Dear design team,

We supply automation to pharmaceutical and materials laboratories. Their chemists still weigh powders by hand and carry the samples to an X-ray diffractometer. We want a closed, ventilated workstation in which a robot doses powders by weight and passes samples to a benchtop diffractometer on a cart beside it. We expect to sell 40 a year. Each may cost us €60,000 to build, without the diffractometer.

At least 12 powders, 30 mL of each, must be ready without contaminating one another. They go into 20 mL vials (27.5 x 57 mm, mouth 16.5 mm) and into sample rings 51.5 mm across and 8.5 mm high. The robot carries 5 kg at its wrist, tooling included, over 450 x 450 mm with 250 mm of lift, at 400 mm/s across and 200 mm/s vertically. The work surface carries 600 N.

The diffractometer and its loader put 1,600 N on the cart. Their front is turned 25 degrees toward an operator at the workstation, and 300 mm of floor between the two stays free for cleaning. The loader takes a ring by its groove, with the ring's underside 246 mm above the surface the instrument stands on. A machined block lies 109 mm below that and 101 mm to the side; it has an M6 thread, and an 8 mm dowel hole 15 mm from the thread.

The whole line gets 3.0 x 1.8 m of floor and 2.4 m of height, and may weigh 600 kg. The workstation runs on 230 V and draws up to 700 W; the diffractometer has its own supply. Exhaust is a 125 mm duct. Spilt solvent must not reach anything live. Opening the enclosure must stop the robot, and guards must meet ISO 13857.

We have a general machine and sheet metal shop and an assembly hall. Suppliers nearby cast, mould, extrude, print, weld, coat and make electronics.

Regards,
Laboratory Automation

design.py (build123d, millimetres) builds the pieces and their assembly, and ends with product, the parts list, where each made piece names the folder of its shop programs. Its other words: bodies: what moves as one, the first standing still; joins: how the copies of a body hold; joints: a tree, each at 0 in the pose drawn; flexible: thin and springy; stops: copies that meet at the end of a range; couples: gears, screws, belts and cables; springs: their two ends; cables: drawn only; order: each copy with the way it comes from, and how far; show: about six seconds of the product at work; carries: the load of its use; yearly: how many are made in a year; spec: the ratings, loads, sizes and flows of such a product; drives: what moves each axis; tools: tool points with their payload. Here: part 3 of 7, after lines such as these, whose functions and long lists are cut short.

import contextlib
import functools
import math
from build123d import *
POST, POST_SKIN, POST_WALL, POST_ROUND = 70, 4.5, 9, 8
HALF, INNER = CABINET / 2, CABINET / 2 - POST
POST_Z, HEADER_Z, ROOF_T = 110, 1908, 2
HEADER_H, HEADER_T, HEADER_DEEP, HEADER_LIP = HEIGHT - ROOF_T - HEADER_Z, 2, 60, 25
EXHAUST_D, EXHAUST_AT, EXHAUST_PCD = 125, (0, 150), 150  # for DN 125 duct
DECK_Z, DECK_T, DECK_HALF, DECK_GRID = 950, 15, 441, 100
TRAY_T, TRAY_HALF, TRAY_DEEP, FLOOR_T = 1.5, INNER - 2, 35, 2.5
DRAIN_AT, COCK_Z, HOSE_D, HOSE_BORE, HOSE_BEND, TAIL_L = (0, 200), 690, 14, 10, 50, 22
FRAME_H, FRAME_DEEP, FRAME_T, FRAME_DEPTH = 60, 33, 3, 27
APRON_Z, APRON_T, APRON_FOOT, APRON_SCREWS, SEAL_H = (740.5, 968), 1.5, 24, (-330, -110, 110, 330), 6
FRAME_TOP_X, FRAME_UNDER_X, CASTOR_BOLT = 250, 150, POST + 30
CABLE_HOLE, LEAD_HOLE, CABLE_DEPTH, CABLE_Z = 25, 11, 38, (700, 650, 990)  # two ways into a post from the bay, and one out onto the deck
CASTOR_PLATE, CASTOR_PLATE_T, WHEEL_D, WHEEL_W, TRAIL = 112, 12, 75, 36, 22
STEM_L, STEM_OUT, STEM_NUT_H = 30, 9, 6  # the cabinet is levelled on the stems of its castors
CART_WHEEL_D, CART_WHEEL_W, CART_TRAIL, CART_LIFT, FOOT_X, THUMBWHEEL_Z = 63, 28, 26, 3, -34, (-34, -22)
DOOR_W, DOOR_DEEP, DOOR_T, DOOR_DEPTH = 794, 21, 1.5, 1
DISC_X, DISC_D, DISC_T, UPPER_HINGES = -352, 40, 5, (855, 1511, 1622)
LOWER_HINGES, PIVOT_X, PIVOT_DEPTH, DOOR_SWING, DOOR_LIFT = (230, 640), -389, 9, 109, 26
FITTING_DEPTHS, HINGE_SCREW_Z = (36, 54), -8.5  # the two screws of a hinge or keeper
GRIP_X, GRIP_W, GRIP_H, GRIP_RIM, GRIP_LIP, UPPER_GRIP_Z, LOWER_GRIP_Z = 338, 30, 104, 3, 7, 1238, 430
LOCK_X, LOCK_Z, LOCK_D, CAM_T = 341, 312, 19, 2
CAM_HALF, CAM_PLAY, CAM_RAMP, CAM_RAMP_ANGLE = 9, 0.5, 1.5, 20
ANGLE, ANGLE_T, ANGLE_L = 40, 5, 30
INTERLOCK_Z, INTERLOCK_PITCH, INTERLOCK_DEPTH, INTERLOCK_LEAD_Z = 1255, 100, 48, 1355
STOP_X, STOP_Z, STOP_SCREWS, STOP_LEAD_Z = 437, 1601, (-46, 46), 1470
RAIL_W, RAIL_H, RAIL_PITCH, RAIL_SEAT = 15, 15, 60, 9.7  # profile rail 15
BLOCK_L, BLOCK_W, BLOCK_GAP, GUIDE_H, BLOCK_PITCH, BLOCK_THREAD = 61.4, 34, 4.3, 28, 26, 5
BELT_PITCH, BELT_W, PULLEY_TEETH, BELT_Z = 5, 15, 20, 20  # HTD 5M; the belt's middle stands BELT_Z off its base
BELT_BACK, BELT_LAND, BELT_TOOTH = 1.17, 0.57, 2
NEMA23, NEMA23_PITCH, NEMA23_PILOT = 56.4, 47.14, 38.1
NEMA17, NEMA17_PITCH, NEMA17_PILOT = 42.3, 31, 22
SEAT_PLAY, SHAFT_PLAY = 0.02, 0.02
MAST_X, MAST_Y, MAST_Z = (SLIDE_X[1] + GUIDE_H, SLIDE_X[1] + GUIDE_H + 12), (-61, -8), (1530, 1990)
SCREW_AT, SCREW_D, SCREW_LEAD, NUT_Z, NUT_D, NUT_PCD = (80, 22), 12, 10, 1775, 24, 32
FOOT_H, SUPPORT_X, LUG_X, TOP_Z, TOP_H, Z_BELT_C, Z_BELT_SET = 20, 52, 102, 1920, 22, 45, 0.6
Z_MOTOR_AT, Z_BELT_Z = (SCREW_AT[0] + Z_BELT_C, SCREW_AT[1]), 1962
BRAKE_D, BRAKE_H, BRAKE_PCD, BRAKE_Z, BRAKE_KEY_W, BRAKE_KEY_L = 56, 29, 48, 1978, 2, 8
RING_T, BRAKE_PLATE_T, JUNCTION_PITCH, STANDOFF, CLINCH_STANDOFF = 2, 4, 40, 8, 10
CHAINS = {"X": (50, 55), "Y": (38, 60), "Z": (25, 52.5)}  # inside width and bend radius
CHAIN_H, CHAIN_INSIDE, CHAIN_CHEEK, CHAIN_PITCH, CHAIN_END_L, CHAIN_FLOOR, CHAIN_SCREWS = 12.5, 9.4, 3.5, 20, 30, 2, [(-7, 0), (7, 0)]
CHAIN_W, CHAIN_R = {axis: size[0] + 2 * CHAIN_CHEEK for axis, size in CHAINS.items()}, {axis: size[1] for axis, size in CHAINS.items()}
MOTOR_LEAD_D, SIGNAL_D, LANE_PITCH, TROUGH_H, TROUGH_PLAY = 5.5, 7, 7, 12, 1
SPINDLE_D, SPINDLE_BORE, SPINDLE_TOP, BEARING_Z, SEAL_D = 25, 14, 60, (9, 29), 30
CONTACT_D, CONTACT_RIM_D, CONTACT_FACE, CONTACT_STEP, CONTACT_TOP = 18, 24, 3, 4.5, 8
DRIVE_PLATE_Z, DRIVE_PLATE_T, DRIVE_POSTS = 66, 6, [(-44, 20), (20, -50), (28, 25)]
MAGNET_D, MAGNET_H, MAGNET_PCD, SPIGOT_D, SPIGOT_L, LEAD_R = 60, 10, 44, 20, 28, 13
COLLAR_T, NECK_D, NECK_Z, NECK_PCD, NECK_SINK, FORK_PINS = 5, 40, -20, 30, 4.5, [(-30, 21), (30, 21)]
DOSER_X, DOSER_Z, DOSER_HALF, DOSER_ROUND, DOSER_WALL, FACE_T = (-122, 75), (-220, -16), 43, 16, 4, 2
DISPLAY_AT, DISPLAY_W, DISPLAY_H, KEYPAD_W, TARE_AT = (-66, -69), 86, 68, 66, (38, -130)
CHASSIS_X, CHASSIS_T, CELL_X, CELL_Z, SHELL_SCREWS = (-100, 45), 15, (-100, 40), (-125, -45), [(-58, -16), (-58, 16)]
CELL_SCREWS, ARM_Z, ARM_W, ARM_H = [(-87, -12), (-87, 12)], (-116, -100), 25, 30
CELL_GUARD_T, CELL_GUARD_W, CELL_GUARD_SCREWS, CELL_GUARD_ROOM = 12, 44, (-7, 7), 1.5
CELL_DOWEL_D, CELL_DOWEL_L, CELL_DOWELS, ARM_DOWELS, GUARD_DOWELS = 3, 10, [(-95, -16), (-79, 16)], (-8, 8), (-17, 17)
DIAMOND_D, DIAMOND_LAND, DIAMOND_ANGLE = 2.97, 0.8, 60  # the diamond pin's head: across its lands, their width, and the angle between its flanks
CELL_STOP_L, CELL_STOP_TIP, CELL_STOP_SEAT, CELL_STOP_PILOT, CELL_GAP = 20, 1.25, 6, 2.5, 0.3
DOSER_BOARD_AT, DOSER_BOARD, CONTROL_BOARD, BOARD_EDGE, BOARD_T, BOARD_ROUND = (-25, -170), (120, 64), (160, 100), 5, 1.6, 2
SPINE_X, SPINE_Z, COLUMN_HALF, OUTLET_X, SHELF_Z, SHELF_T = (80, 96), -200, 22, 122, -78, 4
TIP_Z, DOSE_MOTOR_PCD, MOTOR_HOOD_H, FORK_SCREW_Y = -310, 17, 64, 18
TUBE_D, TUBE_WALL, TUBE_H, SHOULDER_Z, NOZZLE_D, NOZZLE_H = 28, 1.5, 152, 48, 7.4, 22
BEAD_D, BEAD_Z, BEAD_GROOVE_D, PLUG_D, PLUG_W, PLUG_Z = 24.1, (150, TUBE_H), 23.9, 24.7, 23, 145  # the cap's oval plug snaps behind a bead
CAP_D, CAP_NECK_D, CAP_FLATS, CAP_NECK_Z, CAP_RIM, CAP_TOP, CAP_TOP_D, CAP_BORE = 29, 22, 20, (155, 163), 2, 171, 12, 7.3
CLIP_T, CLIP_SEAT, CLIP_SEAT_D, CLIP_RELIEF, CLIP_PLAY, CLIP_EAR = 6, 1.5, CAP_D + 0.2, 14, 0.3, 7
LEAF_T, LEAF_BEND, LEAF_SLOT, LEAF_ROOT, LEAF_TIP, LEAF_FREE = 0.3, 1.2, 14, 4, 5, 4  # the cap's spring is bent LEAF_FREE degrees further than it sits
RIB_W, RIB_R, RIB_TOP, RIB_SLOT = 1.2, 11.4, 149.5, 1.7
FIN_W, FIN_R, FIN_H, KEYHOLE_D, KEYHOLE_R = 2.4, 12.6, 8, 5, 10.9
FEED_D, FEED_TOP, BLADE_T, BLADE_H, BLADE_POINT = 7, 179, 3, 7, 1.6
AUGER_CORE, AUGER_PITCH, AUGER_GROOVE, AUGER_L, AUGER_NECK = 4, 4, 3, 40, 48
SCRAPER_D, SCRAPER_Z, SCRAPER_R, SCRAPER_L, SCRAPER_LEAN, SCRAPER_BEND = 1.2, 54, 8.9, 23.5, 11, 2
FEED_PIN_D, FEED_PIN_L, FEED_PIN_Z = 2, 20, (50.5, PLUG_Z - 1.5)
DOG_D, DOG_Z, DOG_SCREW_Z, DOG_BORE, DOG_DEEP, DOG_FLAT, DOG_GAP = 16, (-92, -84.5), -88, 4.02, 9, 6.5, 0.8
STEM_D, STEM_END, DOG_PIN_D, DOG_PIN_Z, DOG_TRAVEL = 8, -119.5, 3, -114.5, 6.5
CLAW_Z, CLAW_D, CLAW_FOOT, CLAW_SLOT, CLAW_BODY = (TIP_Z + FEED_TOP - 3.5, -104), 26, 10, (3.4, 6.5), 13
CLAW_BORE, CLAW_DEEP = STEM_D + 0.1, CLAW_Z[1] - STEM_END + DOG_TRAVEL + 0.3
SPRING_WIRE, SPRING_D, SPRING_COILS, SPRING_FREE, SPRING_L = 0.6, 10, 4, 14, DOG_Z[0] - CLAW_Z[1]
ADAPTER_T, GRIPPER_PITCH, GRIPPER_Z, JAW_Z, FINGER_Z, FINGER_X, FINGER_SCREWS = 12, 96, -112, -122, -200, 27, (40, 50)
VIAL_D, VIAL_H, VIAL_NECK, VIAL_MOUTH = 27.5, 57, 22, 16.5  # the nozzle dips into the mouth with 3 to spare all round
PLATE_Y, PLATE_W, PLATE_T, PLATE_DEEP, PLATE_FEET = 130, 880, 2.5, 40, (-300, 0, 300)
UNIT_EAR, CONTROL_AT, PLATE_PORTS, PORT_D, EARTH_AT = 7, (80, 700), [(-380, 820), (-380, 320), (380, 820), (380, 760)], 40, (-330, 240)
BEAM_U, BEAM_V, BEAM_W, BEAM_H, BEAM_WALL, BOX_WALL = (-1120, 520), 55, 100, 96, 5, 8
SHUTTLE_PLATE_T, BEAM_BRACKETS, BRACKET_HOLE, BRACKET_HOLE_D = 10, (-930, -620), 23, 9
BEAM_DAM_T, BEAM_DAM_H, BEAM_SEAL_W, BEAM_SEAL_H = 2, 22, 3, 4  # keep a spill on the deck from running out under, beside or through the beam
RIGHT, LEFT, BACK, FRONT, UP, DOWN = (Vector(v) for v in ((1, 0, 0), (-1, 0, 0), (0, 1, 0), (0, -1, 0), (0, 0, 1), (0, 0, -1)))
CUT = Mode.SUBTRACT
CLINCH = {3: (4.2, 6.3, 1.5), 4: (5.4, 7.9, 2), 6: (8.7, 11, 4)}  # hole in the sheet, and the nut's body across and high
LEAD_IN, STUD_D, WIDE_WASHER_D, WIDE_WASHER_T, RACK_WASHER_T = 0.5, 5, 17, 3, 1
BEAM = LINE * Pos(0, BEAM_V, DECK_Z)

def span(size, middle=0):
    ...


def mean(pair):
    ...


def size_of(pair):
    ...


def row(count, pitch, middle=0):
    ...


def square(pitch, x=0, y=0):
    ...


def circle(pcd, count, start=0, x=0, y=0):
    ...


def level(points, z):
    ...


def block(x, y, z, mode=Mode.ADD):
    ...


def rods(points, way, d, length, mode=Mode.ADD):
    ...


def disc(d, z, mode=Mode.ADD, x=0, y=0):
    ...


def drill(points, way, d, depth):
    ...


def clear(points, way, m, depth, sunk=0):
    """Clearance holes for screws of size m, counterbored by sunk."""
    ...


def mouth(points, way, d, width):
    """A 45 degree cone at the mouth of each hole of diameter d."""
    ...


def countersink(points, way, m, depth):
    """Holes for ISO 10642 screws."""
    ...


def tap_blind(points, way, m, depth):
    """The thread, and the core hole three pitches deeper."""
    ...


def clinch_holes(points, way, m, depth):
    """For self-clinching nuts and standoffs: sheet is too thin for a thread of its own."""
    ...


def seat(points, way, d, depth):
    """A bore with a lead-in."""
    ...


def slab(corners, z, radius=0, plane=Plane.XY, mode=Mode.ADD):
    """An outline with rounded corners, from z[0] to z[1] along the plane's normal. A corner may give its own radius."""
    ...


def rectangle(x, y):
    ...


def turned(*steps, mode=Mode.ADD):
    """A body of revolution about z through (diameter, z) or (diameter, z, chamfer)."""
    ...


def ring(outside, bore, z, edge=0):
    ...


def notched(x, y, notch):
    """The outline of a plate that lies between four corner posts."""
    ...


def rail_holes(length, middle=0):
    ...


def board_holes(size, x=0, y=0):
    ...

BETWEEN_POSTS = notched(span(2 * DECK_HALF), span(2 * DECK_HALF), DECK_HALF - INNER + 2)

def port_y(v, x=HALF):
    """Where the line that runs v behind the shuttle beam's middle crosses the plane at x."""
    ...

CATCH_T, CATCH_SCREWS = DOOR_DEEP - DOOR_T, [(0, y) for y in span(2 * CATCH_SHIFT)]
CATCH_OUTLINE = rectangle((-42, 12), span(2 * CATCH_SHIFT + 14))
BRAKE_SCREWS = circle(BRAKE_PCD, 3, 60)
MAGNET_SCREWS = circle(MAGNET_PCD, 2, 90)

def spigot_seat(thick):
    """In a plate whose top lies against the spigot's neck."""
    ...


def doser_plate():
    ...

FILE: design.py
def make_doser_back():
    with BuildPart() as part:
        doser_plate()
        clinch_holes(board_holes(DOSER_BOARD, *DOSER_BOARD_AT), UP, 3, FACE_T)
    return part.part


GUARD_SCREW_Z, ARM_DOWEL_PLACES = NECK_Z - CHASSIS_T / 2, [(CELL_X[1], y, mean(ARM_Z)) for y in ARM_DOWELS]


def cell_dowel_holes(points, way):
    """A dowel and a diamond pin locate each of cell on chassis, arm on cell, and guard on chassis."""
    drill(points, way, CELL_DOWEL_D, CELL_DOWEL_L / 2 + 1.5)


def make_doser_chassis():
    under = NECK_Z - CHASSIS_T
    with BuildPart() as part:
        slab(rectangle(CHASSIS_X, span(50)), (CELL_Z[1], NECK_Z), 4)
        block((CHASSIS_X[0] + 26, CHASSIS_X[1]), span(50), (CELL_Z[1], under), CUT)
        spigot_seat(CHASSIS_T)
        clear(level(CELL_SCREWS, NECK_Z), DOWN, 5, NECK_Z - CELL_Z[1], 8)
        drill(level(SHELL_SCREWS, under), UP, 4, CHASSIS_T)
        tap_blind([(CHASSIS_X[1], y, GUARD_SCREW_Z) for y in CELL_GUARD_SCREWS], LEFT, 5, 12)
        cell_dowel_holes(level(CELL_DOWELS, CELL_Z[1]), UP)
        cell_dowel_holes([(CHASSIS_X[1], y, GUARD_SCREW_Z) for y in GUARD_DOWELS], LEFT)
    return part.part


def cell_stop(side, y):
    """A point on the axis of the overload stops."""
    return CHASSIS_X[1] + CELL_GUARD_T / 2, side * y, mean(ARM_Z)


def make_weighing_arm():
    with BuildPart() as part:
        block((CELL_X[1], SPINE_X[0]), span(ARM_W), span(ARM_H, mean(ARM_Z)))
        clear([(CELL_X[1], 0, z) for z in ARM_Z], RIGHT, 5, SPINE_X[0] - CELL_X[1])
        cell_dowel_holes(ARM_DOWEL_PLACES, RIGHT)
        for side in (-1, 1):  # a 90 degree seat for each overload stop
            drill([cell_stop(side, ARM_W / 2)], FRONT * side, CELL_STOP_PILOT, 4)
            mouth([cell_stop(side, ARM_W / 2)], FRONT * side, CELL_STOP_PILOT, (CELL_STOP_SEAT - CELL_STOP_PILOT) / 2)
    return part.part


def make_cell_guard():
    """Its cheeks stand 1.5 clear of the weighing arm, and carry the cell's overload stops: two cone-pointed screws that reach into seats in the arm.
    They are set last, through the shell's open front and back: run in until the reading moves, backed off 3/8 of a turn, and locked. That leaves 0.3 every way, wherever the arm lies"""
    x, low = (CHASSIS_X[1], CHASSIS_X[1] + CELL_GUARD_T), mean(ARM_Z) - 10
    with BuildPart() as part:
        block(x, span(CELL_GUARD_W), (low, NECK_Z - 0.5))
        slab(rectangle(span(ARM_W + 2 * CELL_GUARD_ROOM), (low - 10, mean(ARM_Z) + ARM_H / 2 + 6)), x, 5.5, Plane.YZ, CUT)
        clear([(x[1], y, GUARD_SCREW_Z) for y in CELL_GUARD_SCREWS], LEFT, 5, CELL_GUARD_T, 5)
        drill([(x[1], y, GUARD_SCREW_Z) for y in GUARD_DOWELS], LEFT, CELL_DOWEL_D, CELL_GUARD_T)
        drill([cell_stop(-1, CELL_GUARD_W / 2)], BACK, 5, CELL_GUARD_W)
    return part.part


CLIP_Z = TIP_Z + CAP_NECK_Z[1] + CLIP_SEAT - CLIP_T
DOSE_MOTOR_SCREWS = circle(DOSE_MOTOR_PCD, 2, 90, OUTLET_X)

MOTOR_HOOD_SCREWS = [(OUTLET_X + 17, y) for y in (-15, 15)]


def make_drive_column():
    """Hangs on the weighing cell; its shelf carries the dosing motor over the container."""
    (back, front), under = SPINE_X, SHELF_Z - SHELF_T
    with BuildPart() as part:
        slab([(back, SPINE_Z), (front, SPINE_Z), (front, under, 6), (OUTLET_X + 25, under), (OUTLET_X + 25, SHELF_Z), (back, SHELF_Z)], span(2 * COLUMN_HALF), 1, Plane.XZ)
        clear([(front, 0, z) for z in ARM_Z], LEFT, 5, front - back, 6)
        drill([(front, y, CLIP_Z + CLIP_T / 2) for y in span(2 * FORK_SCREW_Y)], LEFT, 3, front - back)
        drill([(back, 0, DOG_SCREW_Z)], RIGHT, 5, front - back + 6)  # M5 x 0.5, for the dog's index switch
        drill([(OUTLET_X, 0, SHELF_Z)], DOWN, 12.1, SHELF_T)
        clear(level(DOSE_MOTOR_SCREWS, SHELF_Z), DOWN, 2, SHELF_T)
        clear(level(MOTOR_HOOD_SCREWS, SHELF_Z), DOWN, 3, SHELF_T)
    return part.part


def make_motor_hood():
    x, wall = (SPINE_X[0], OUTLET_X + 25), 2
    with BuildPart() as part:
        slab(rectangle(x, span(2 * COLUMN_HALF)), (0, MOTOR_HOOD_H), 3)
        chamfer(part.faces().sort_by(Axis.Z)[-1].edges(), 1)
        slab(rectangle((x[0] + wall, x[1] - wall), span(2 * (COLUMN_HALF - wall))), (0, MOTOR_HOOD_H - wall), 1, mode=CUT)
        rods(MOTOR_HOOD_SCREWS, UP, 9, MOTOR_HOOD_H - wall)
        for _, y in MOTOR_HOOD_SCREWS:
            block((OUTLET_X + 17, x[1] - wall), span(3, y), (0, MOTOR_HOOD_H - wall))
        drill(MOTOR_HOOD_SCREWS, UP, 2.3, 11)
        block((x[0], x[0] + wall), span(8), (0, 7), CUT)  # the motor's leads
    return part.part


def make_container_clip():
    """A fork with a flared mouth that slides onto the flats of the cap's neck, 2.2 below its place. It then rises, and the chamfer of its seat centres the cap's rim.
    The origin lies on the container's axis."""
    ear, flat, arm, tip = SPINE_X[1] + CLIP_EAR - OUTLET_X, (CAP_FLATS + CLIP_PLAY) / 2, 14.5, 19
    back = ear - CLIP_EAR + LEAF_T
    half = [(back, COLUMN_HALF), (ear, COLUMN_HALF, 1), (ear, arm), (tip, arm), (tip, flat + 3), (tip - 6, flat), (-CAP_NECK_D / 2 - 0.5, flat, 6)]
    with BuildPart() as part:
        slab([(x, -y, *r) for x, y, *r in half] + half[::-1], (0, CLIP_T))
        seat([(0, 0, CLIP_T)], DOWN, CLIP_SEAT_D, CLIP_SEAT)
        block(span(CLIP_RELIEF), span(2 * COLUMN_HALF), (CLIP_T - CLIP_SEAT, CLIP_T), CUT)  # where the seat's wall would run out to a feather edge
        clear([(back, y, CLIP_T / 2) for y in span(2 * FORK_SCREW_Y)], RIGHT, 3, CLIP_EAR)
    return part.part


LEAF_Z = TIP_Z + CAP_TOP - (LEAF_SLOT - CAP_TOP_D) / (CAP_D - CAP_TOP_D) * (CAP_TOP - CAP_NECK_Z[1] - CAP_RIM)  # where the cap's cone is as wide as the slot


def make_cap_spring():
    """Its two fingers ride up the cap's cone as the fork slides on, with 10 N at most, and then hold the rim down in its seat with 4.7 N. It hangs on the weighed side, so that this force isn't read.
    Its foot lies on z = 0, between column and fork; y is upward from the fingers' underside"""
    t, r, foot, slot, tip = LEAF_T, LEAF_BEND, CLIP_Z - LEAF_Z, LEAF_SLOT / 2, OUTLET_X - SPINE_X[1] + LEAF_TIP
    half = [(COLUMN_HALF, -1), (COLUMN_HALF, tip, 3), (slot + 3, tip, 1), (slot, tip - 4, 2), (slot, LEAF_ROOT, 3)]
    with BuildPart() as part:
        slab([(foot, 0), (t, 0, r + t), (t, tip), (0, tip), (0, t, r), (foot, t)], span(2 * COLUMN_HALF), plane=Plane.YZ)
        slab(half + [(-x, *rest) for x, *rest in half[::-1]], (-1, -foot), plane=Plane.XZ, mode=Mode.INTERSECT)
        clear([(x, foot + CLIP_T / 2) for x in span(2 * FORK_SCREW_Y)], UP, 3, t)
    return part.part


DOG_SLOT_W = DOG_PIN_D + 0.2
DOG_SLOT_Z = span(DOG_TRAVEL + DOG_PIN_D - DOG_SLOT_W, DOG_PIN_Z + DOG_TRAVEL / 2)


def make_drive_dog():
    """Carries the claw on its stem, by a pin in a slot. When the index switch sees the flat on its collar, the claw's slot lies along the fork"""
    low, high = DOG_Z
    with BuildPart() as part:
        turned((0, STEM_END), (STEM_D - 0.1, STEM_END, LEAD_IN), (STEM_D - 0.1, low), (DOG_D, low), (DOG_D, high, LEAD_IN), (0, high))
        drill([(0, 0, high)], DOWN, DOG_BORE, DOG_DEEP)
        drill([(0, 0, high)], DOWN, DOG_BORE - 0.22, DOG_DEEP + 0.7)
        block((-DOG_D, -DOG_FLAT), span(DOG_D), DOG_Z, CUT)
        with BuildSketch(Plane.YZ):
            with Locations((0, mean(DOG_SLOT_Z))):
                SlotCenterToCenter(size_of(DOG_SLOT_Z), DOG_SLOT_W, rotation=90)
        extrude(amount=STEM_D, both=True, mode=CUT)
        drill([(0, 0, DOG_SCREW_Z)], RIGHT, 3, DOG_D / 2)
    return part.part


def make_drive_claw():
    """Its cone rides up over a blade that stands askew; as the motor turns, its spring drops the slot over the blade"""
    (low, high), (width, deep) = CLAW_Z, CLAW_SLOT
    with BuildPart() as part:
        turned((0, low), (CLAW_FOOT, low), (CLAW_D, low + deep), (CLAW_D, low + deep + 3), (CLAW_BODY, low + deep + 3), (CLAW_BODY, high), (0, high))
        drill([(0, 0, high)], DOWN, CLAW_BORE, CLAW_DEEP)
        block(span(CLAW_D), span(width), (low, low + deep), CUT)
        drill([(-CLAW_BODY / 2, 0, DOG_PIN_Z)], RIGHT, DOG_PIN_D, CLAW_BODY)
    return part.part


def make_claw_spring():
    with BuildPart() as part:
        ring(SPRING_D, SPRING_D - 2 * SPRING_WIRE, (0, SPRING_L))
    return part.part


def make_container():
    """40 mL; z = 0 is the outlet. A rib inside keys the tube to its cap, and a fin under the shoulder keys it to the rack."""
    w, top, waist, bore = TUBE_WALL, TUBE_D, TUBE_D - 2, TUBE_D / 2 - TUBE_WALL
    with BuildPart() as part:
        turned((NOZZLE_D, 0), (NOZZLE_D + 2 * w - 0.2, 0), (NOZZLE_D + 2 * w + 0.3, NOZZLE_H), (21, SHOULDER_Z), (waist, SHOULDER_Z), (top, TUBE_H),
               (2 * bore, TUBE_H), (BEAD_D, mean(BEAD_Z) - 0.2), (2 * bore, BEAD_Z[0] - 0.1), (2 * bore - 0.15, TUBE_H - 8), (waist - 2 * w, SHOULDER_Z + 2 * w), (21 - 2 * w, SHOULDER_Z + w / 2), (NOZZLE_D + 0.45, NOZZLE_H + 0.3))
        for z, r, width in ((SHOULDER_Z + w, RIB_R - 1, RIB_W + 2), (RIB_TOP, RIB_R, RIB_W)):
            with BuildSketch(Plane.XY.offset(z)):
                Polygon(*rectangle(span(width), (r, r + 1.8)), align=None)
        loft(ruled=True)
        block(span(4), (0, bore + 0.05), (RIB_TOP, TUBE_H), CUT)  # the bead is left out over the rib
        for z, root, r, width in ((SHOULDER_Z - FIN_H, 8.2, FIN_R - 1, 1), (SHOULDER_Z - FIN_H / 2, 9, FIN_R - 0.1, FIN_W - 0.2), (SHOULDER_Z, 9.8, FIN_R, FIN_W)):
            with BuildSketch(Plane.XY.offset(z)):
                Polygon(*rectangle((-r, -root), span(width)), align=None)
        loft(ruled=True)
    return part.part


RIB_SLOT_Z, RIB_SLOT_R, PLUG_CENTRES = (TUBE_H - 9, RIB_TOP + 0.2), RIB_R - 0.2, span(PLUG_D + 0.1 - PLUG_W)


def make_container_cap():
    """It lifts off over the feed screw, which stays in the nozzle while the tube is filled. Its plug is an oval with the girth of the tube's bead,
    so that the mouth only bends to let it pass and need not stretch."""
    low, high = CAP_NECK_Z
    with BuildPart() as part:
        turned((CAP_BORE, PLUG_Z, LEAD_IN), (PLUG_D, PLUG_Z, 0.8), (PLUG_D, BEAD_Z[0]), (BEAD_GROOVE_D, BEAD_Z[0]), (BEAD_GROOVE_D, TUBE_H), (CAP_D, TUBE_H), (CAP_D, low), (CAP_NECK_D, low), (CAP_NECK_D, high),
               (CAP_D, high), (CAP_D, high + CAP_RIM), (CAP_TOP_D, CAP_TOP), (CAP_BORE, CAP_TOP))
        with BuildSketch(Plane.XY.offset(PLUG_Z)):
            Circle(TUBE_D / 2)
            SlotCenterToCenter(size_of(PLUG_CENTRES), PLUG_W, rotation=90, mode=CUT)
        extrude(amount=BEAD_Z[0] - PLUG_Z, mode=CUT)
        for side in (-1, 1):
            block(span(TUBE_D), (side * CAP_FLATS / 2, side * TUBE_D), CAP_NECK_Z, CUT)
        with BuildSketch(Plane.XZ.offset(-RIB_SLOT_R)):
            with Locations((0, mean(RIB_SLOT_Z))):
                SlotCenterToCenter(size_of(RIB_SLOT_Z), RIB_SLOT, rotation=90)
        extrude(amount=-2, mode=CUT)
    return part.part


def make_feed_screw():
    """A right-hand auger: turned anticlockwise as seen from above, it meters 0.08 mL a turn through the nozzle. At rest the powder lies on its flight, which reaches up through the cone.
    It stands on the lower of two cross pins, which also stirs the powder; the upper one keeps it under the cap"""
    core, blade = AUGER_CORE / 2, FEED_TOP - BLADE_H
    with BuildPart(mode=Mode.PRIVATE) as groove:
        with BuildSketch(Plane.XZ) as section:
            Polygon(*rectangle((core - 0.5, FEED_D / 2 + 0.5), span(AUGER_GROOVE)), align=None)
        sweep(section.sketch, Helix(AUGER_PITCH, AUGER_PITCH, core, mode=Mode.PRIVATE), is_frenet=True)
    with BuildPart() as part:
        disc(FEED_D, (0, AUGER_L))
        for k in range(-1, AUGER_L // AUGER_PITCH + 1):
            with Locations((0, 0, k * AUGER_PITCH)):
                add(groove.part, mode=CUT)
        turned((0, 0), (AUGER_CORE, 0), (AUGER_CORE, AUGER_NECK), (FEED_D, AUGER_NECK), (FEED_D, FEED_TOP - BLADE_POINT), (1.5, FEED_TOP), (0, FEED_TOP))
        for side in (-1, 1):
            block(span(FEED_D), (side * BLADE_T / 2, side * FEED_D), (blade, FEED_TOP), CUT)
        drill([(0, -FEED_D / 2, z) for z in FEED_PIN_Z], BACK, FEED_PIN_D, FEED_D)
        drill([(-FEED_D / 2, 0, SCRAPER_Z)], RIGHT, SCRAPER_D + 0.1, FEED_D)
    return part.part


SCRAPER_START = (0.2 - FEED_D / 2, 0, SCRAPER_Z)


def make_feed_scraper():
    """Laser-welded into the feed screw. It sweeps the container's cone 0.5 off the wall, so that no arch of powder finds a footing there"""
    corner = Vector(SCRAPER_R, 0, SCRAPER_Z)
    with BuildPart() as part:
        with BuildLine() as way:
            FilletPolyline(SCRAPER_START, corner, corner + DOWN.rotate(Axis.Y, SCRAPER_LEAN) * SCRAPER_L, radius=SCRAPER_BEND)
        with BuildSketch(Plane(SCRAPER_START, z_dir=RIGHT)) as section:
            Circle(SCRAPER_D / 2)
        sweep(section.sketch, way.wire())
    return part.part


# Gripper tool

def make_gripper_adapter():
    with BuildPart() as part:
        slab(rectangle(span(GRIPPER_PITCH + 16), span(48)), (NECK_Z - ADAPTER_T, NECK_Z), 6)
        spigot_seat(ADAPTER_T)
        clear([(x, 0, NECK_Z) for x in span(GRIPPER_PITCH)], DOWN, 5, ADAPTER_T)
    return part.part


def make_finger():
    with BuildPart() as part:
        slab([(FINGER_X, FINGER_Z), (FINGER_X + 4, FINGER_Z), (FINGER_X + 6, JAW_Z - 8, 3.5), (FINGER_SCREWS[1] + 5, JAW_Z - 8), (FINGER_SCREWS[1] + 5, JAW_Z), (FINGER_X, JAW_Z)], span(20), 1, Plane.XZ)
        clear([(x, 5.5, JAW_Z) for x in FINGER_SCREWS], DOWN, 3, 8)
    return part.part


# Circuit boards, bare

def bare_board(size, holes):
    slab(rectangle(span(size[0]), span(size[1])), (0, BOARD_T), BOARD_ROUND)
    drill(holes, UP, 3.2, BOARD_T)


JUNCTION_BOARD, JUNCTION_HOLES = (50, 50), [(x, 0) for x in span(JUNCTION_PITCH)]
CONTROL_PLUGS = {"24 V": (-62, -38), "network": (62, -36), "drives": (-36, -40), "safety": (-14, -40), "lamp": (30, -40), "gantry": (-47, 40), "X home": (-15, 40), "near end": (15, 40), "far end": (45, 40)}
JUNCTION_PLUGS = {"in": (0, -17), "out": (0, 17), "switch": (-8, 0), "brake": (8, 0)}
DOSER_PLUGS = {"bus": (25, 22), "cell": (-35, 22), "display": (-8, 22), "button": (45, 2), "motor": (45, -14), "index": (45, 13)}
CONTROL_HOLES = board_holes(CONTROL_BOARD) + [(0, y) for y in span(CONTROL_BOARD[1] - 2 * BOARD_EDGE)]


def make_control_board():
    with BuildPart() as part:
        bare_board(CONTROL_BOARD, CONTROL_HOLES)
        x, y = CONTROL_PLUGS["network"]
        drill([(u, y - 3.7) for u in span(11.4, x)], UP, 3.2, BOARD_T)  # the pegs of the RJ45 jack
    return part.part


def make_doser_board():
    with BuildPart() as part:
        bare_board(DOSER_BOARD, board_holes(DOSER_BOARD))
    return part.part


def make_junction_board():
    with BuildPart() as part:
        bare_board(JUNCTION_BOARD, JUNCTION_HOLES)
    return part.part


# Bought parts, to their outside sizes

SCREW_HEADS = {"ISO4762": {2: (3.8, 2, 1.5), 3: (5.5, 3, 2.5), 4: (7, 4, 3), 5: (8.5, 5, 4), 6: (10, 6, 5)},  # head across and high, key
               "ISO7380": {3: (5.7, 1.65, 2), 4: (7.6, 2.2, 2.5), 5: (9.5, 2.75, 3), 6: (10.5, 3.3, 4)},
               "ISO10642": {3: (6.72, 1.86, 2), 4: (8.96, 2.48, 2.5), 5: (11.2, 3.1, 3), 6: (13.44, 3.72, 4)},
               "ISO4026": {3: (3, 0, 1.5), 4: (4, 0, 2), 5: (5, 0, 2.5), 6: (6, 0, 3)}}
BEARINGS = {"625": (5, 16, 5), "608": (8, 22, 7), "6000": (10, 26, 8), "6805": (25, 37, 7)}


def hexagon(flats, z, mode=Mode.ADD):
    with BuildSketch(Plane.XY.offset(z[0])) as outline:
        RegularPolygon(flats / 2, 6, major_radius=False)
    extrude(outline.sketch, amount=size_of(z), mode=mode)


def make_screw(standard, m, length):
    head, high, key = SCREW_HEADS[standard][m]
    tops = {"ISO4762": [(m, 0), (head, 0), (head, high, high / 10), (0, high)], "ISO7380": [(m, 0), (head, 0), (head, 0.15 * high), (0.8 * head, 0.62 * high), (0.45 * head, high), (0, high)],
            "ISO10642": [(m, -high), (head, 0), (0, 0)], "ISO4026": [(m, 0), (0, 0)]}[standard]
    with BuildPart() as part:
        turned((0, -length), (m, -length, m / 10), *tops)
        hexagon(key, (tops[-1][1] - 0.4 * m, tops[-1][1]), CUT)
    return part.part


def make_tapping_screw():
    with BuildPart() as part:
        turned((0, -13), (0.6, -13), (2.9, -10.7), (2.9, 0), (5.5, 0), (5.5, 1.4), (3.6, 2.4), (0, 2.4))
        block(span(3), span(0.7), (1, 2.4), CUT)
        block(span(0.7), span(3), (1, 2.4), CUT)
    return part.part


def make_ring(outside, bore, height):
    """Washers, seals, buffers and contact discs."""
    with BuildPart() as part:
        ring(outside, bore, (0, height))
    return part.part


def make_nut(flats, bore, height):
    with BuildPart() as part:
        hexagon(flats, (0, height))
        disc(bore, (0, height), CUT)
    return part.part


def make_ring_nut(outside, bore, height):
    with BuildPart() as part:
        ring(outside, bore, (0, height))
        with PolarLocations(outside / 2, 4):
            Box(4, outside / 7, 2 * height, mode=CUT)
    return part.part


def make_bearing_ring(size, outer):
    bore, outside, width = BEARINGS[size]
    race = bore + 0.32 * (outside - bore)
    with BuildPart() as part:
        if outer:
            turned((race + 0.2, 0.2), (race + 2, 0.2), (race + 2, 0), (outside, 0, 0.3), (outside, width, 0.3), (race + 2, width), (race + 2, width - 0.2), (race + 0.2, width - 0.2))
        else:
            ring(race, bore, (0, width))
    return part.part


def make_pin(d, length, edge):
    """Dowels and disc magnets."""
    with BuildPart() as part:
        turned((0, 0), (d, 0, edge), (d, length, edge), (0, length))
    return part.part


def make_diamond_pin():
    """The round shank slides into a reamed hole; the head keeps two lands, which face along y"""
    shank, half, land = CELL_DOWEL_D - SHAFT_PLAY, CELL_DOWEL_L / 2, math.sqrt(DIAMOND_D ** 2 - DIAMOND_LAND ** 2) / 2
    run = CELL_DOWEL_D * math.tan(math.radians(DIAMOND_ANGLE / 2))
    with BuildPart() as part:
        turned((0, 0), (shank, 0, 0.3), (shank, half), (DIAMOND_D, half), (DIAMOND_D, CELL_DOWEL_L, 0.3), (0, CELL_DOWEL_L))
        for x, y in square(2):
            flank = [(DIAMOND_LAND / 2 + k * run, land - k * CELL_DOWEL_D) for k in (-0.2, 1)]
            slab([(x * u, y * v) for u, v in (*flank, (flank[1][0], flank[0][1]))], (half, CELL_DOWEL_L), mode=CUT)
    return part.part


def make_key(length, width):
    with BuildPart() as part:
        with BuildSketch():
            SlotOverall(length, width)
        extrude(amount=width)
    return part.part


def make_clinch_nut(m):
    shank, body, high = CLINCH[m]
    with BuildPart() as part:
        turned((m, -0.9), (shank, -0.9), (shank, 0), (body, 0), (body, high), (m, high))
    return part.part


def make_clinch_stud():
    with BuildPart() as part:
        turned((0, 0), (STUD_D, 0), (STUD_D, 12, 0.6), (0, 12))
    return part.part


def make_corner_weld():
    """The TIG bead that closes the gap between two folded walls of the spill tray, dressed smooth"""
    r = 2 * TRAY_T
    with BuildPart() as part:
        with BuildSketch(Plane.XZ) as outline:
            with Locations((0, r)):
                Circle(r)
                Rectangle(r, TRAY_DEEP - 2 * r, align=Align.MIN)
            Rectangle(r, TRAY_DEEP, align=Align.MIN, mode=Mode.INTERSECT)
        revolve(outline.sketch, Axis.Z, 90)
        slab([(TRAY_T, TRAY_T), (-2, TRAY_T), (TRAY_T, -2)], (r, TRAY_DEEP - r))
    return part.part


def make_deck_seal():
    """Sealant that fills the gap between the deck's edge and the aprons and posts. It also fills the 0.5 slits between kerb and posts to the kerb's top, which isn't drawn"""
    half = HALF - FRAME_DEPTH
    walls = [(x, y, 2 if abs(x) == abs(y) else 0) for x, y in notched(span(2 * half), span(2 * half), half - INNER)]
    with BuildPart() as part:
        slab(walls, (-SEAL_H, 0))
        slab(BETWEEN_POSTS, (-SEAL_H, 0), 6, mode=CUT)
    return part.part


def make_beam_seal():
    """Sealant round the foot of the shuttle's beam and its brackets, and up the gaps beside the beam to the kerb's top.
    It also runs up the edges of the brackets' legs to that height, which isn't drawn"""
    x, w, high = HALF - FRAME_DEPTH, BEAM_SEAL_W, APRON_Z[1] - DECK_Z
    on_deck = lambda u, v: [tuple((BEAM * Pos(*p)).position)[:2] for p in rectangle(u, v)]
    feet = lambda grow: [on_deck((BEAM_U[0] - BEAM_DAM_T - grow, 0), span(BEAM_W + 2 * grow))] + \
                        [on_deck(span(ANGLE_L + 2 * grow, u), (0, BEAM_W / 2 + ANGLE + grow)) for u in BEAM_BRACKETS]
    with BuildPart() as part:
        for outline in feet(w):
            slab(outline, (0, BEAM_SEAL_H))
        block((x - w, x), (port_y(-BEAM_W / 2, x) - 2 - w, port_y(BEAM_W / 2, x) + 2 + w), (0, high))
        block(span(2 * x), span(2 * x), (0, high), Mode.INTERSECT)
        for outline in feet(0):
            slab(outline, (0, high), mode=CUT)
    return part.part


def make_drain_nipple():
    """Its flange lies under the tray, at z = 0."""
    with BuildPart() as part:
        turned((HOSE_BORE - 2, 0), (20, 0), (20, -3), (HOSE_BORE, -3), (HOSE_BORE, -3 - TAIL_L, LEAD_IN), (HOSE_BORE - 2, -3 - TAIL_L))
    return part.part


COCK_THREAD = 10
HOSE_TOP, HOSE_END = DECK_Z - DECK_T - TRAY_DEEP - 5, HALF - DOOR_DEPTH - COCK_THREAD - 2


def make_drain_hose():
    """From the tray's nipple down and back to the cock, in the plane x = 0."""
    with BuildPart() as part:
        with BuildLine() as way:
            FilletPolyline((0, DRAIN_AT[1], HOSE_TOP), (0, DRAIN_AT[1], COCK_Z), (0, HOSE_END, COCK_Z), radius=HOSE_BEND)
        with BuildSketch(Plane((0, DRAIN_AT[1], HOSE_TOP))) as section:
            Circle(HOSE_D / 2)
            Circle(HOSE_BORE / 2, mode=CUT)
        sweep(section.sketch, way.wire())
    return part.part


COCK_STEM, COCK_BALL = 18, 14


def make_drain_cock():
    """Its shoulder lies on z = 0, its thread and hose tail below."""
    tail = -COCK_THREAD - TAIL_L
    with BuildPart() as part:
        hexagon(22, (0, 2 * COCK_STEM))
        turned((0, tail), (HOSE_BORE, tail, LEAD_IN), (HOSE_BORE, -COCK_THREAD), (16, -COCK_THREAD), (16, 0), (HOSE_BORE, 0), (HOSE_BORE, 2 * COCK_STEM + 14, LEAD_IN), (0, 2 * COCK_STEM + 14))
        disc(HOSE_BORE - 2, (tail, 2 * COCK_STEM + 14), CUT)
        drill([(0, 0, COCK_STEM)], BACK, 6.1, 11)
        with Locations((0, 0, COCK_STEM)):
            Sphere(COCK_BALL / 2 + 0.05, mode=CUT)
    return part.part


def make_drain_lever():
    """Lever, stem and ball, shut: the lever and the ball's bore lie across the flow."""
    with BuildPart() as part:
        with Locations((0, 0, COCK_STEM)):
            Sphere(COCK_BALL / 2)
        drill([(-COCK_BALL / 2, 0, COCK_STEM)], RIGHT, HOSE_BORE - 2, COCK_BALL)
        rods([(0, 5, COCK_STEM)], BACK, 6, 7)
        slab(rectangle((-6, 26), span(12, COCK_STEM)), (-19, -11.2), 4, Plane.XZ)
    return part.part


WELD_FLANGE = 1


def make_weld_stud():
    with BuildPart() as part:
        turned((0, 0), (6.5, 0), (6.5, WELD_FLANGE), (STUD_D, WELD_FLANGE), (STUD_D, 10, 0.5), (0, 10))
    return part.part


def make_standoff():
    with BuildPart() as part:
        hexagon(5.5, (0, STANDOFF))
        disc(3, (-6, 0))
        disc(3, (STANDOFF - 6, STANDOFF), CUT)
    return part.part


def rail_section(grow):
    half, waist = RAIL_W / 2 + grow, 5.5 + grow
    side = [(half, -grow), (half, 4), (waist, 6), (waist, 9), (half, 11), (half, RAIL_H + grow)]
    return side + [(-y, z) for y, z in side[::-1]]


def make_rail(length):
    holes = [(x, 0, RAIL_H) for x in rail_holes(length)]
    with BuildPart() as part:
        slab(rail_section(0), span(length), plane=Plane.YZ)
        drill(holes, DOWN, 4.5, RAIL_H)
        drill(holes, DOWN, 7.5, RAIL_H - RAIL_SEAT)
    return part.part


def make_guide_block():
    with BuildPart() as part:
        block(span(39.4), span(BLOCK_W), (BLOCK_GAP, GUIDE_H))
        block(span(BLOCK_L), span(BLOCK_W - 1), (BLOCK_GAP, GUIDE_H - 0.5))
        slab(rail_section(0.03), span(BLOCK_L), plane=Plane.YZ, mode=CUT)
        drill(level(square(BLOCK_PITCH), GUIDE_H), DOWN, 4, BLOCK_THREAD)
    return part.part


def make_buffer():
    with BuildPart() as part:
        turned((0, -10), (4, -10), (4, 0), (12, 0), (12, 10, 1), (0, 10))
    return part.part


def make_barrel_switch():
    """Its sensing face lies on z = 0, its thread and lead below."""
    with BuildPart() as part:
        turned((0, -40), (3.6, -40), (3.6, -36), (5, -36), (5, 0, 0.3), (0, 0))
    return part.part


def make_pulley(bore, pitch=BELT_PITCH, width=BELT_W, land=BELT_LAND, tooth=BELT_TOOTH):
    """z = 0 is the belt's middle; the hub lies above it, with a set screw toward +x."""
    radius, half, rim = pitch * PULLEY_TEETH / (2 * math.pi) - land, width / 2 + 1, 0.3 * pitch
    with BuildPart() as part:
        with BuildSketch(Plane.XY.offset(-half)):
            Circle(radius)
            with PolarLocations(radius, PULLEY_TEETH, 90 + 180 / PULLEY_TEETH):
                Rectangle(2 * tooth + 0.3, 0.65 * pitch, mode=CUT)
        extrude(amount=2 * half)
        rods([(0, 0, -half - rim), (0, 0, half)], UP, 2 * radius + pitch, rim)
        disc(1.5 * radius + 0.02, (half + rim, half + rim + 8))
        disc(bore, (-half - rim, half + rim + 8), CUT)
        drill([(0, 0, half + rim + 4)], RIGHT, 4, radius)
    return part.part


def make_belt(centres, pitch=BELT_PITCH, width=BELT_W, land=BELT_LAND, tooth=BELT_TOOTH, back=BELT_BACK):
    """Round two pulleys, at the origin and at x = centres."""
    radius, run = pitch * PULLEY_TEETH / (2 * math.pi), round(centres / pitch)
    flank = [(-0.3 * pitch, 0.1), (-0.18 * pitch, -tooth), (0.18 * pitch, -tooth), (0.3 * pitch, 0.1)]
    straight = [Location((x, side * (radius - land)), 90 - 90 * side) for side in (-1, 1) for x in row(run, pitch, centres / 2)]
    wrapped = [Location((x, 0), side * a) * Pos(0, radius - land) for x, side in ((0, 1), (centres, -1)) for a in row(PULLEY_TEETH // 2, 360 / PULLEY_TEETH, 90)]
    with BuildPart() as part:
        with BuildSketch(Plane.XY.offset(-width / 2)):
            with Locations((centres / 2, 0)):
                SlotCenterToCenter(centres, 2 * (radius + back))
                SlotCenterToCenter(centres, 2 * (radius - land), mode=CUT)
            with Locations(*straight, *wrapped):
                Polygon(*flank, align=None)
        extrude(amount=width)
    return part.part


Z_BELT = dict(pitch=3, width=9, land=0.38, tooth=1.15)  # HTD 3M
Z_HUB_Z = Z_BELT["width"] / 2 + 1 + 0.3 * Z_BELT["pitch"] + 4
HUB_Z = BELT_W / 2 + 1 + 0.3 * BELT_PITCH + 4


def motor_case(side, length, pilot, shaft):
    """The face lies on z = 0, the encoder at the back, the plug toward -y."""
    h, c = side / 2, 4
    slab([(x * a, y * b) for x, y, order in ((1, 1, 1), (-1, 1, -1), (-1, -1, 1), (1, -1, -1)) for a, b in [(h, h - c), (h - c, h)][::order]], (-length, 0))
    disc(pilot, (0, 1.6))
    disc(side - 10, (-length - 18, -length))
    block(span(16), (-h - 4, 0), (-length - 14, -length - 2))
    disc(shaft + 0.1, (-20, 2), CUT)


def make_large_motor(length):
    with BuildPart() as part:
        motor_case(NEMA23, length, NEMA23_PILOT, 8)
        drill(square(NEMA23_PITCH), DOWN, 5.1, 5)
        for x, y in square(NEMA23_PITCH):
            block(sorted((x - math.copysign(4.8, x), 2 * x)), sorted((y - math.copysign(4.8, y), 2 * y)), (-length, -5), CUT)
    return part.part


def make_small_motor(length, shaft=5, holes=square(NEMA17_PITCH)):
    with BuildPart() as part:
        motor_case(NEMA17, length, NEMA17_PILOT, shaft)
        drill(holes, DOWN, 3, 6)
    return part.part


def make_motor_shaft(d, length, inside=20, flat=None, journal=0):
    """A belt motor's shaft ends in a journal, onto which its outer bearing slides by hand."""
    tip = d - SHAFT_PLAY if journal else d
    step = [(d, length - journal), (tip, length - journal)] if journal else []
    with BuildPart() as part:
        turned((0, -inside), (d, -inside), *step, (tip, length, 0.3), (0, length))
        block((d / 2 - 0.5, d), span(d), flat or (min(6, length - 10), length), CUT)
    return part.part


BALL_SCREW_Z = (MAST_Z[0] + FOOT_H - 1, TOP_Z + TOP_H - 16)
LOCK_NUT_Z, BRAKE_KEY_AT = TOP_Z + TOP_H, (2.8, 0, 5)


def make_ball_screw():
    """z = 0 is the shoulder under the bearing pair."""
    thread, nut, end = -size_of(BALL_SCREW_Z), LOCK_NUT_Z - BALL_SCREW_Z[1], BRAKE_Z - BALL_SCREW_Z[1]
    with BuildPart() as part:
        turned((0, thread - 8), (8, thread - 8, 0.3), (8, thread), (SCREW_D, thread), (SCREW_D, 0), (10, 0), (10, nut + 5.3, 0.3), (8, nut + 5.3), (8, end + 14, 0.3), (0, end + 14))
        block((3.5, 4), span(8), span(8, Z_BELT_Z - Z_HUB_Z - BALL_SCREW_Z[1]), CUT)
        with BuildSketch(Plane.YZ.offset(BRAKE_KEY_AT[0])):
            with Locations((0, end + BRAKE_KEY_AT[2])):
                SlotOverall(BRAKE_KEY_L, BRAKE_KEY_W, rotation=90)
        extrude(amount=BRAKE_KEY_W, mode=CUT)
    return part.part


def make_ball_nut():
    with BuildPart() as part:
        disc(40, (-10, 0))
        block(span(40), span(30), (-10, 0), Mode.INTERSECT)
        disc(NUT_D, (0, 30))
        disc(SCREW_D, (-10, 30), CUT)
        clear(level(circle(NUT_PCD, 4, 45), -10), UP, 4, 10)
    return part.part


def make_brake():
    with BuildPart() as part:
        turned((41.5, 0), (BRAKE_D, 0), (BRAKE_D, BRAKE_H, 0.5), (15, BRAKE_H), (15, 5.1), (41.5, 5.1))
        drill(BRAKE_SCREWS, UP, 3.2, BRAKE_H)
    return part.part


def make_brake_disc():
    with BuildPart() as part:
        turned((8.02, 0.05), (40.5, 0.05), (40.5, 5.05), (14, 5.05), (14, 10), (8.02, 10))
        block((0, 5), span(BRAKE_KEY_W), (0, 10), CUT)
    return part.part


def make_tool_magnet():
    with BuildPart() as part:
        ring(MAGNET_D, SPIGOT_D + 2, (0, MAGNET_H))
        drill(level(MAGNET_SCREWS, MAGNET_H), DOWN, 4, 8)
    return part.part


def make_contact_block():
    with BuildPart() as part:
        turned((5, CONTACT_FACE), (CONTACT_RIM_D - 0.1, CONTACT_FACE), (CONTACT_RIM_D - 0.1, CONTACT_STEP), (CONTACT_D - 0.1, CONTACT_STEP), (CONTACT_D - 0.1, CONTACT_TOP), (5, CONTACT_TOP))
    return part.part


def make_weighing_cell():
    with BuildPart() as part:
        block(CELL_X, span(40), CELL_Z)
        slab(rectangle((CELL_X[0] + 30, CELL_X[1] - 25), (CELL_Z[0] + 14, CELL_Z[1] - 14)), span(40), 10, Plane.XZ, CUT)
        drill(level(CELL_SCREWS, CELL_Z[1]), DOWN, 5, 11)
        drill([(CELL_X[1], 0, z) for z in ARM_Z], LEFT, 5, 13)
        cell_dowel_holes(level(CELL_DOWELS, CELL_Z[1]), DOWN)
        cell_dowel_holes(ARM_DOWEL_PLACES, LEFT)
    return part.part


CELL_STOP_CONE = (5 - CELL_STOP_TIP) / 2
CELL_STOP_Y = (ARM_W - CELL_STOP_SEAT + CELL_STOP_TIP) / 2 + CELL_GAP + CELL_STOP_L


def make_cell_stop():
    with BuildPart() as part:
        turned((0, -CELL_STOP_L), (CELL_STOP_TIP, -CELL_STOP_L), (5, CELL_STOP_CONE - CELL_STOP_L), (5, 0), (0, 0))
        hexagon(2.5, (-3, 0), CUT)
    return part.part


def make_display():
    with BuildPart() as part:
        slab(rectangle(span(DISPLAY_W), span(DISPLAY_H)), (0, 2), 6)
        slab(rectangle(span(DISPLAY_W - 12), span(DISPLAY_H - 12)), (-10, 0), 1)
        block(span(DISPLAY_W - 22), span(DISPLAY_H - 30, -3), (1, 2), CUT)
    return part.part


def make_display_glass():
    with BuildPart() as part:
        block(span(DISPLAY_W - 22), span(DISPLAY_H - 30, -3), (1, 1.9))
    return part.part


def make_display_panel():
    """The display's foil front runs on to the right of it."""
    with BuildPart() as part:
        slab([(DISPLAY_W / 2, -DISPLAY_H / 2, 0), (DISPLAY_W / 2 + KEYPAD_W, -DISPLAY_H / 2), (DISPLAY_W / 2 + KEYPAD_W, DISPLAY_H / 2), (DISPLAY_W / 2, DISPLAY_H / 2, 0)], (0, 1), 6)
    return part.part


def make_bulkhead(head, d, length):
    """A push button or socket whose thread points to -z."""
    with BuildPart() as part:
        turned((0, -length), (d, -length), (d, 0), (head, 0), (head, 3, 1), (0, 3))
    return part.part


BUSHES = {"Post bush": (CABLE_HOLE, POST_WALL), "Header bush": (CABLE_HOLE, POST_WALL + HEADER_T), "Lead bush": (LEAD_HOLE, POST_WALL), "Port bush": (PORT_D, PLATE_T),
          "Drive plate bush": (SPINDLE_BORE, DRIVE_PLATE_T)}  # hole and wall


def make_bush(name):
    """Lines a cable's hole; its rim lies on z = 0, and its barb behind the wall."""
    hole, wall = BUSHES[name]
    with BuildPart() as part:
        turned((hole - 2, 1.5, 0.5), (hole + 3, 1.5), (hole + 3, 0), (hole - 0.1, 0), (hole - 0.1, -wall - 0.1), (hole + 0.8, -wall - 0.1), (hole - 0.8, -wall - 2.5), (hole - 2, -wall - 2.5))
    return part.part

def make_chain_end(axis):
    """An energy chain's end bracket. Its floor lies on z = 0; the links go on toward -x, and the cables are tied to the comb at its other end."""
    inner, tail = CHAINS[axis][0], CHAIN_END_L / 2
    with BuildPart() as part:
        slab([(-tail, 0), (tail, 0), (tail, CHAIN_H, 5), (-tail, CHAIN_H)], span(CHAIN_W[axis]), plane=Plane.XZ)
        block(span(CHAIN_END_L), span(inner), (CHAIN_FLOOR, CHAIN_H), CUT)
        for y in row(2 * (inner // (2 * LANE_PITCH)), LANE_PITCH):
            block((tail - 4, tail), span(2.5, y), (0, CHAIN_FLOOR), CUT)
        countersink(level(CHAIN_SCREWS, CHAIN_FLOOR), DOWN, 3, CHAIN_FLOOR)
    return part.part


LUG_END = (0, 18, 2.5)


def make_earth_lug():
    with BuildPart() as part:
        ring(9.5, 5.3, (0, 0.8))
        block(span(4), (4, 10), (0, 0.8))
        rods([LUG_END], FRONT, 4.6, 10)
    return part.part


def make_dosing_motor():
    with BuildPart() as part:
        turned((4.1, -8), (4.1, 1.5), (12, 1.5), (12, 0), (22, 0), (22, -50), (20, -50), (20, -58), (0, -58), (0, -8))
        drill(circle(DOSE_MOTOR_PCD, 2, 90), DOWN, 2, 5)
    return part.part


GRIPPER_TOP, GRIPPER_PINION = NECK_Z - ADAPTER_T, 11


def make_gripper():
    with BuildPart() as part:
        slab(rectangle(span(GRIPPER_PITCH + 20), span(44)), (JAW_Z + 1, GRIPPER_TOP), 5)
        block(span(GRIPPER_PITCH + 20), span(21.1), (JAW_Z, GRIPPER_Z), CUT)
        block(span(GRIPPER_PITCH + 20), span(26.1), (GRIPPER_Z - 4.1, GRIPPER_Z), CUT)
        drill([(x, 0, GRIPPER_TOP) for x in span(GRIPPER_PITCH)], DOWN, 5, 11)
        drill([(0, 0, GRIPPER_Z)], UP, GRIPPER_PINION + 0.1, 20.1)
    return part.part


def make_gripper_pinion():
    """On the servo's shaft, just above the two jaws."""
    with BuildPart() as part:
        disc(GRIPPER_PINION, (GRIPPER_Z + 0.1, GRIPPER_Z + 20))
    return part.part


def make_gripper_jaw():
    with BuildPart() as part:
        slab([(0.5, JAW_Z), (10.5, JAW_Z), (10.5, GRIPPER_Z - 4.05), (13, GRIPPER_Z - 4.05), (13, GRIPPER_Z - 0.05), (0.5, GRIPPER_Z - 0.05)], (-15, FINGER_SCREWS[1] + 5), plane=Plane.YZ)
        drill([(x, 5.5, JAW_Z) for x in FINGER_SCREWS], UP, 3, 7)
    return part.part


def make_vial():
    shoulder, wall = VIAL_H - 15, 1.2
    with BuildPart() as part:
        turned((0, 0), (VIAL_D, 0, 1), (VIAL_D, shoulder), (VIAL_NECK, shoulder + 4), (VIAL_NECK, VIAL_H), (VIAL_MOUTH, VIAL_H), (VIAL_MOUTH, shoulder + 4), (VIAL_D - 2 * wall, shoulder - 1),
               (VIAL_D - 2 * wall, 1.5), (0, 1.5))
    return part.part


CASTOR_H = POST_Z - CASTOR_PLATE_T


def make_castor_fork():
    axle, top = (TRAIL, WHEEL_D / 2 - CASTOR_H), -STEM_OUT
    with BuildPart() as part:
        turned((0, top + STEM_L), (12, top + STEM_L, 1), (12, top), (46, top), (46, top - 2), (58, top - 4), (58, -21, 2), (0, -21))
        slab([(-18, -18), (26, -18), (axle[0] + 16, axle[1] + 8, 12), (axle[0] + 8, axle[1] - 14, 10), (axle[0] - 12, axle[1] - 10, 10)], span(WHEEL_W + 8), plane=Plane.XZ)
        block(span(200), span(WHEEL_W + 2), (-CASTOR_H, -22), CUT)
        rods([(axle[0], -WHEEL_W / 2 - 7, axle[1])], BACK, 12, WHEEL_W + 14)
        slab(rectangle((20, TRAIL + WHEEL_D / 2 - 4), span(22)), (-21, -18), 4)  # the brake's pedal
    return part.part


def make_castor_wheel(d=WHEEL_D, width=WHEEL_W):
    with BuildPart() as part:
        ring(d, 12.1, span(width))
        fillet(part.edges().filter_by(GeomType.CIRCLE).group_by(Edge.length)[-1], 8)
    return part.part


CART_AXLE = (CART_TRAIL, 0, CART_WHEEL_D / 2 + CART_LIFT - CASTOR_H)


def make_levelling_castor():
    """The body: its wheel trails on one side of the stem, and its foot is screwed down on the other."""
    (x, _, z), low = CART_AXLE, 16 - CASTOR_H
    with BuildPart() as part:
        turned((0, 12), (12, 12, 1), (12, 0), (62, 0), (62, -14, 2), (0, -14))
        disc(54, (low, -14), x=FOOT_X)
        slab([(FOOT_X, -14, 0), (x, -14), (x + 18, z + 6), (x + 6, low + 4), (FOOT_X, low, 0)], span(CART_WHEEL_W + 16), 12, Plane.XZ)
        rods([(x, -CART_WHEEL_W / 2 - 1, z)], BACK, CART_WHEEL_D + 4, CART_WHEEL_W + 2, CUT)
        rods([(x, -CART_WHEEL_W / 2 - 10, z)], BACK, 12, CART_WHEEL_W + 20)
        disc(58, span(size_of(THUMBWHEEL_Z) + 0.1, mean(THUMBWHEEL_Z)), CUT, FOOT_X)
        disc(16.1, (low, -18), CUT, FOOT_X)
    return part.part


def make_castor_foot():
    with BuildPart() as part:
        turned((0, 0), (50, 0, 2), (50, 10, 3), (16, 12), (16, CASTOR_H - 20), (0, CASTOR_H - 20))
    return part.part


def make_thumbwheel():
    with BuildPart() as part:
        ring(56, 16.1, THUMBWHEEL_Z)
        drill(level(circle(60, 12), THUMBWHEEL_Z[0]), UP, 9, size_of(THUMBWHEEL_Z))
    return part.part


HINGE_POST, HINGE_DISC, HINGE_SKIN = -INNER - PIVOT_X, DISC_X - PIVOT_X, DOOR_DEPTH + DOOR_T - PIVOT_DEPTH


def make_hinge_arm():
    """The pin is the z axis; the foot lies on the post."""
    z = span(15, HINGE_SCREW_Z)
    with BuildPart() as part:
        slab([(-4, 0), (5, 0), (5, 21), (HINGE_POST + 7, 21), (HINGE_POST + 7, 52), (HINGE_POST, 52), (HINGE_POST, 17), (-4, 16)], z)
        disc(12, z)
        disc(6, (z[1], 12))
        clear([(HINGE_POST, depth - PIVOT_DEPTH, HINGE_SCREW_Z) for depth in FITTING_DEPTHS], RIGHT, 5, 7)
    return part.part


def make_hinge_leaf():
    y = (HINGE_SKIN, HINGE_SKIN + 8)
    with BuildPart() as part:
        disc(12, (-1, 14))
        block((3, HINGE_DISC), y, (1.5, 14))
        block(span(34, HINGE_DISC), y, span(30))
        disc(6.05, (-1, 12.1), CUT)
        drill([(HINGE_DISC, y[0], 0)], BACK, 6, 8)
    return part.part


def make_magnetic_catch():
    with BuildPart() as part:
        slab(CATCH_OUTLINE, (0, CATCH_T), 3)
        drill(CATCH_SCREWS, UP, 6, 12)
    return part.part


def make_grip(radius):
    """A recessed pull; its flange lies on the door's face at z = 0, barbs catch behind the sheet, and the fingers hook behind a lip on the side of the door's free edge."""
    half, pocket = GRIP_W / 2, rectangle(span(GRIP_W - 3), span(GRIP_H - 3))
    with BuildPart() as part:
        slab(rectangle(span(GRIP_W + 2 * GRIP_RIM), span(GRIP_H + 2 * GRIP_RIM)), (-1.5, 0), radius + GRIP_RIM)
        slab(rectangle(span(GRIP_W), span(GRIP_H)), (0, 20), radius)
        slab([(-half - 0.7, DOOR_T), (half + 0.7, DOOR_T), (half, DOOR_T + 4), (-half, DOOR_T + 4)], span(20), plane=Plane.XZ)
        slab(pocket, (-1.5, 18.5), radius - 1.5, mode=CUT)
        block((1 - half, 1.5 + GRIP_LIP - half), span(GRIP_H - 3 - 2 * radius), (-1.5, 1))
    return part.part


CAM_Z = DOOR_DEEP + ANGLE_T + CAM_PLAY


def make_lock_barrel():
    with BuildPart() as part:
        disc(LOCK_D, (0, CAM_Z - 2))
        block(span(16), span(LOCK_D), (0, CAM_Z), Mode.INTERSECT)
        turned((0, -3), (26, -3, 1.5), (26, 0), (0, 0))
        disc(12.1, (-3, CAM_Z), CUT)
    return part.part


def make_lock_plug():
    with BuildPart() as part:
        disc(12, (-3, CAM_Z))
        block(span(8), span(8), (CAM_Z, CAM_Z + 1.9))
        block(span(1.5), span(7), (-3, 10), CUT)
        drill([(0, 0, CAM_Z + 2)], DOWN, 5, 10)
    return part.part


def make_interlock():
    """Its back lies on the post at z = 0."""
    with BuildPart() as part:
        slab(rectangle(span(36), span(INTERLOCK_PITCH + 30)), (0, 48), 4)
        clear([(0, y, 48) for y in span(INTERLOCK_PITCH)], DOWN, 5, 48, 32)
    return part.part


def make_interlock_tag():
    with BuildPart() as part:
        slab(rectangle(span(28), span(40)), (0, 24), 3)
    return part.part


def make_stop_box():
    with BuildPart() as part:
        slab(rectangle(span(40), span(112)), (0, 40), 5)
        clear([(0, y, 40) for y in STOP_SCREWS], DOWN, 4, 40, 34)
        drill([(0, 22, 40)], DOWN, 22, 20)
        drill([(0, -56, 22)], BACK, 12, 4)
    return part.part


def make_stop_button():
    with BuildPart() as part:
        turned((0, -20), (22, -20), (22, 10), (32, 11), (32, 17), (24, 21), (0, 22))
    return part.part


def make_stop_gland():
    with BuildPart() as part:
        hexagon(17, (0, 6))
        turned((0, -4), (12, -4), (12, 6), (16, 6), (16, 18, 3), (0, 18))
        disc(6.2, (-4, 18), CUT)
    return part.part


def make_lamp():
    with BuildPart() as part:
        slab(rectangle(span(2 * FRAME_UNDER_X + 60), span(26)), (0, 12), 4)
        clear([(x, 0, 12) for x in span(2 * FRAME_UNDER_X)], DOWN, 6, 12, 7)
    return part.part


def make_exhaust_collar():
    with BuildPart() as part:
        turned((EXHAUST_D - 3, 0), (EXHAUST_PCD + 16, 0), (EXHAUST_PCD + 16, 1), (EXHAUST_D - 1, 1), (EXHAUST_D - 1, 45), (EXHAUST_D - 3, 45))
        clear(circle(EXHAUST_PCD, 4, 45), UP, 4, 1)
    return part.part


def make_mains_inlet():
    with BuildPart() as part:
        slab(rectangle(span(50), span(56)), (-3, 0), 4)
        slab(rectangle(span(27), span(47)), (0, 28), 1)
        slab([(-12, -20), (12, -20), (12, -8), (7, -3), (-7, -3), (-12, -8)], (-3, 12), mode=CUT)
        block(span(19), (6, 19), (-6, -3))
        clear([(x, 0, -3) for x in span(40)], UP, 3, 3)
    return part.part
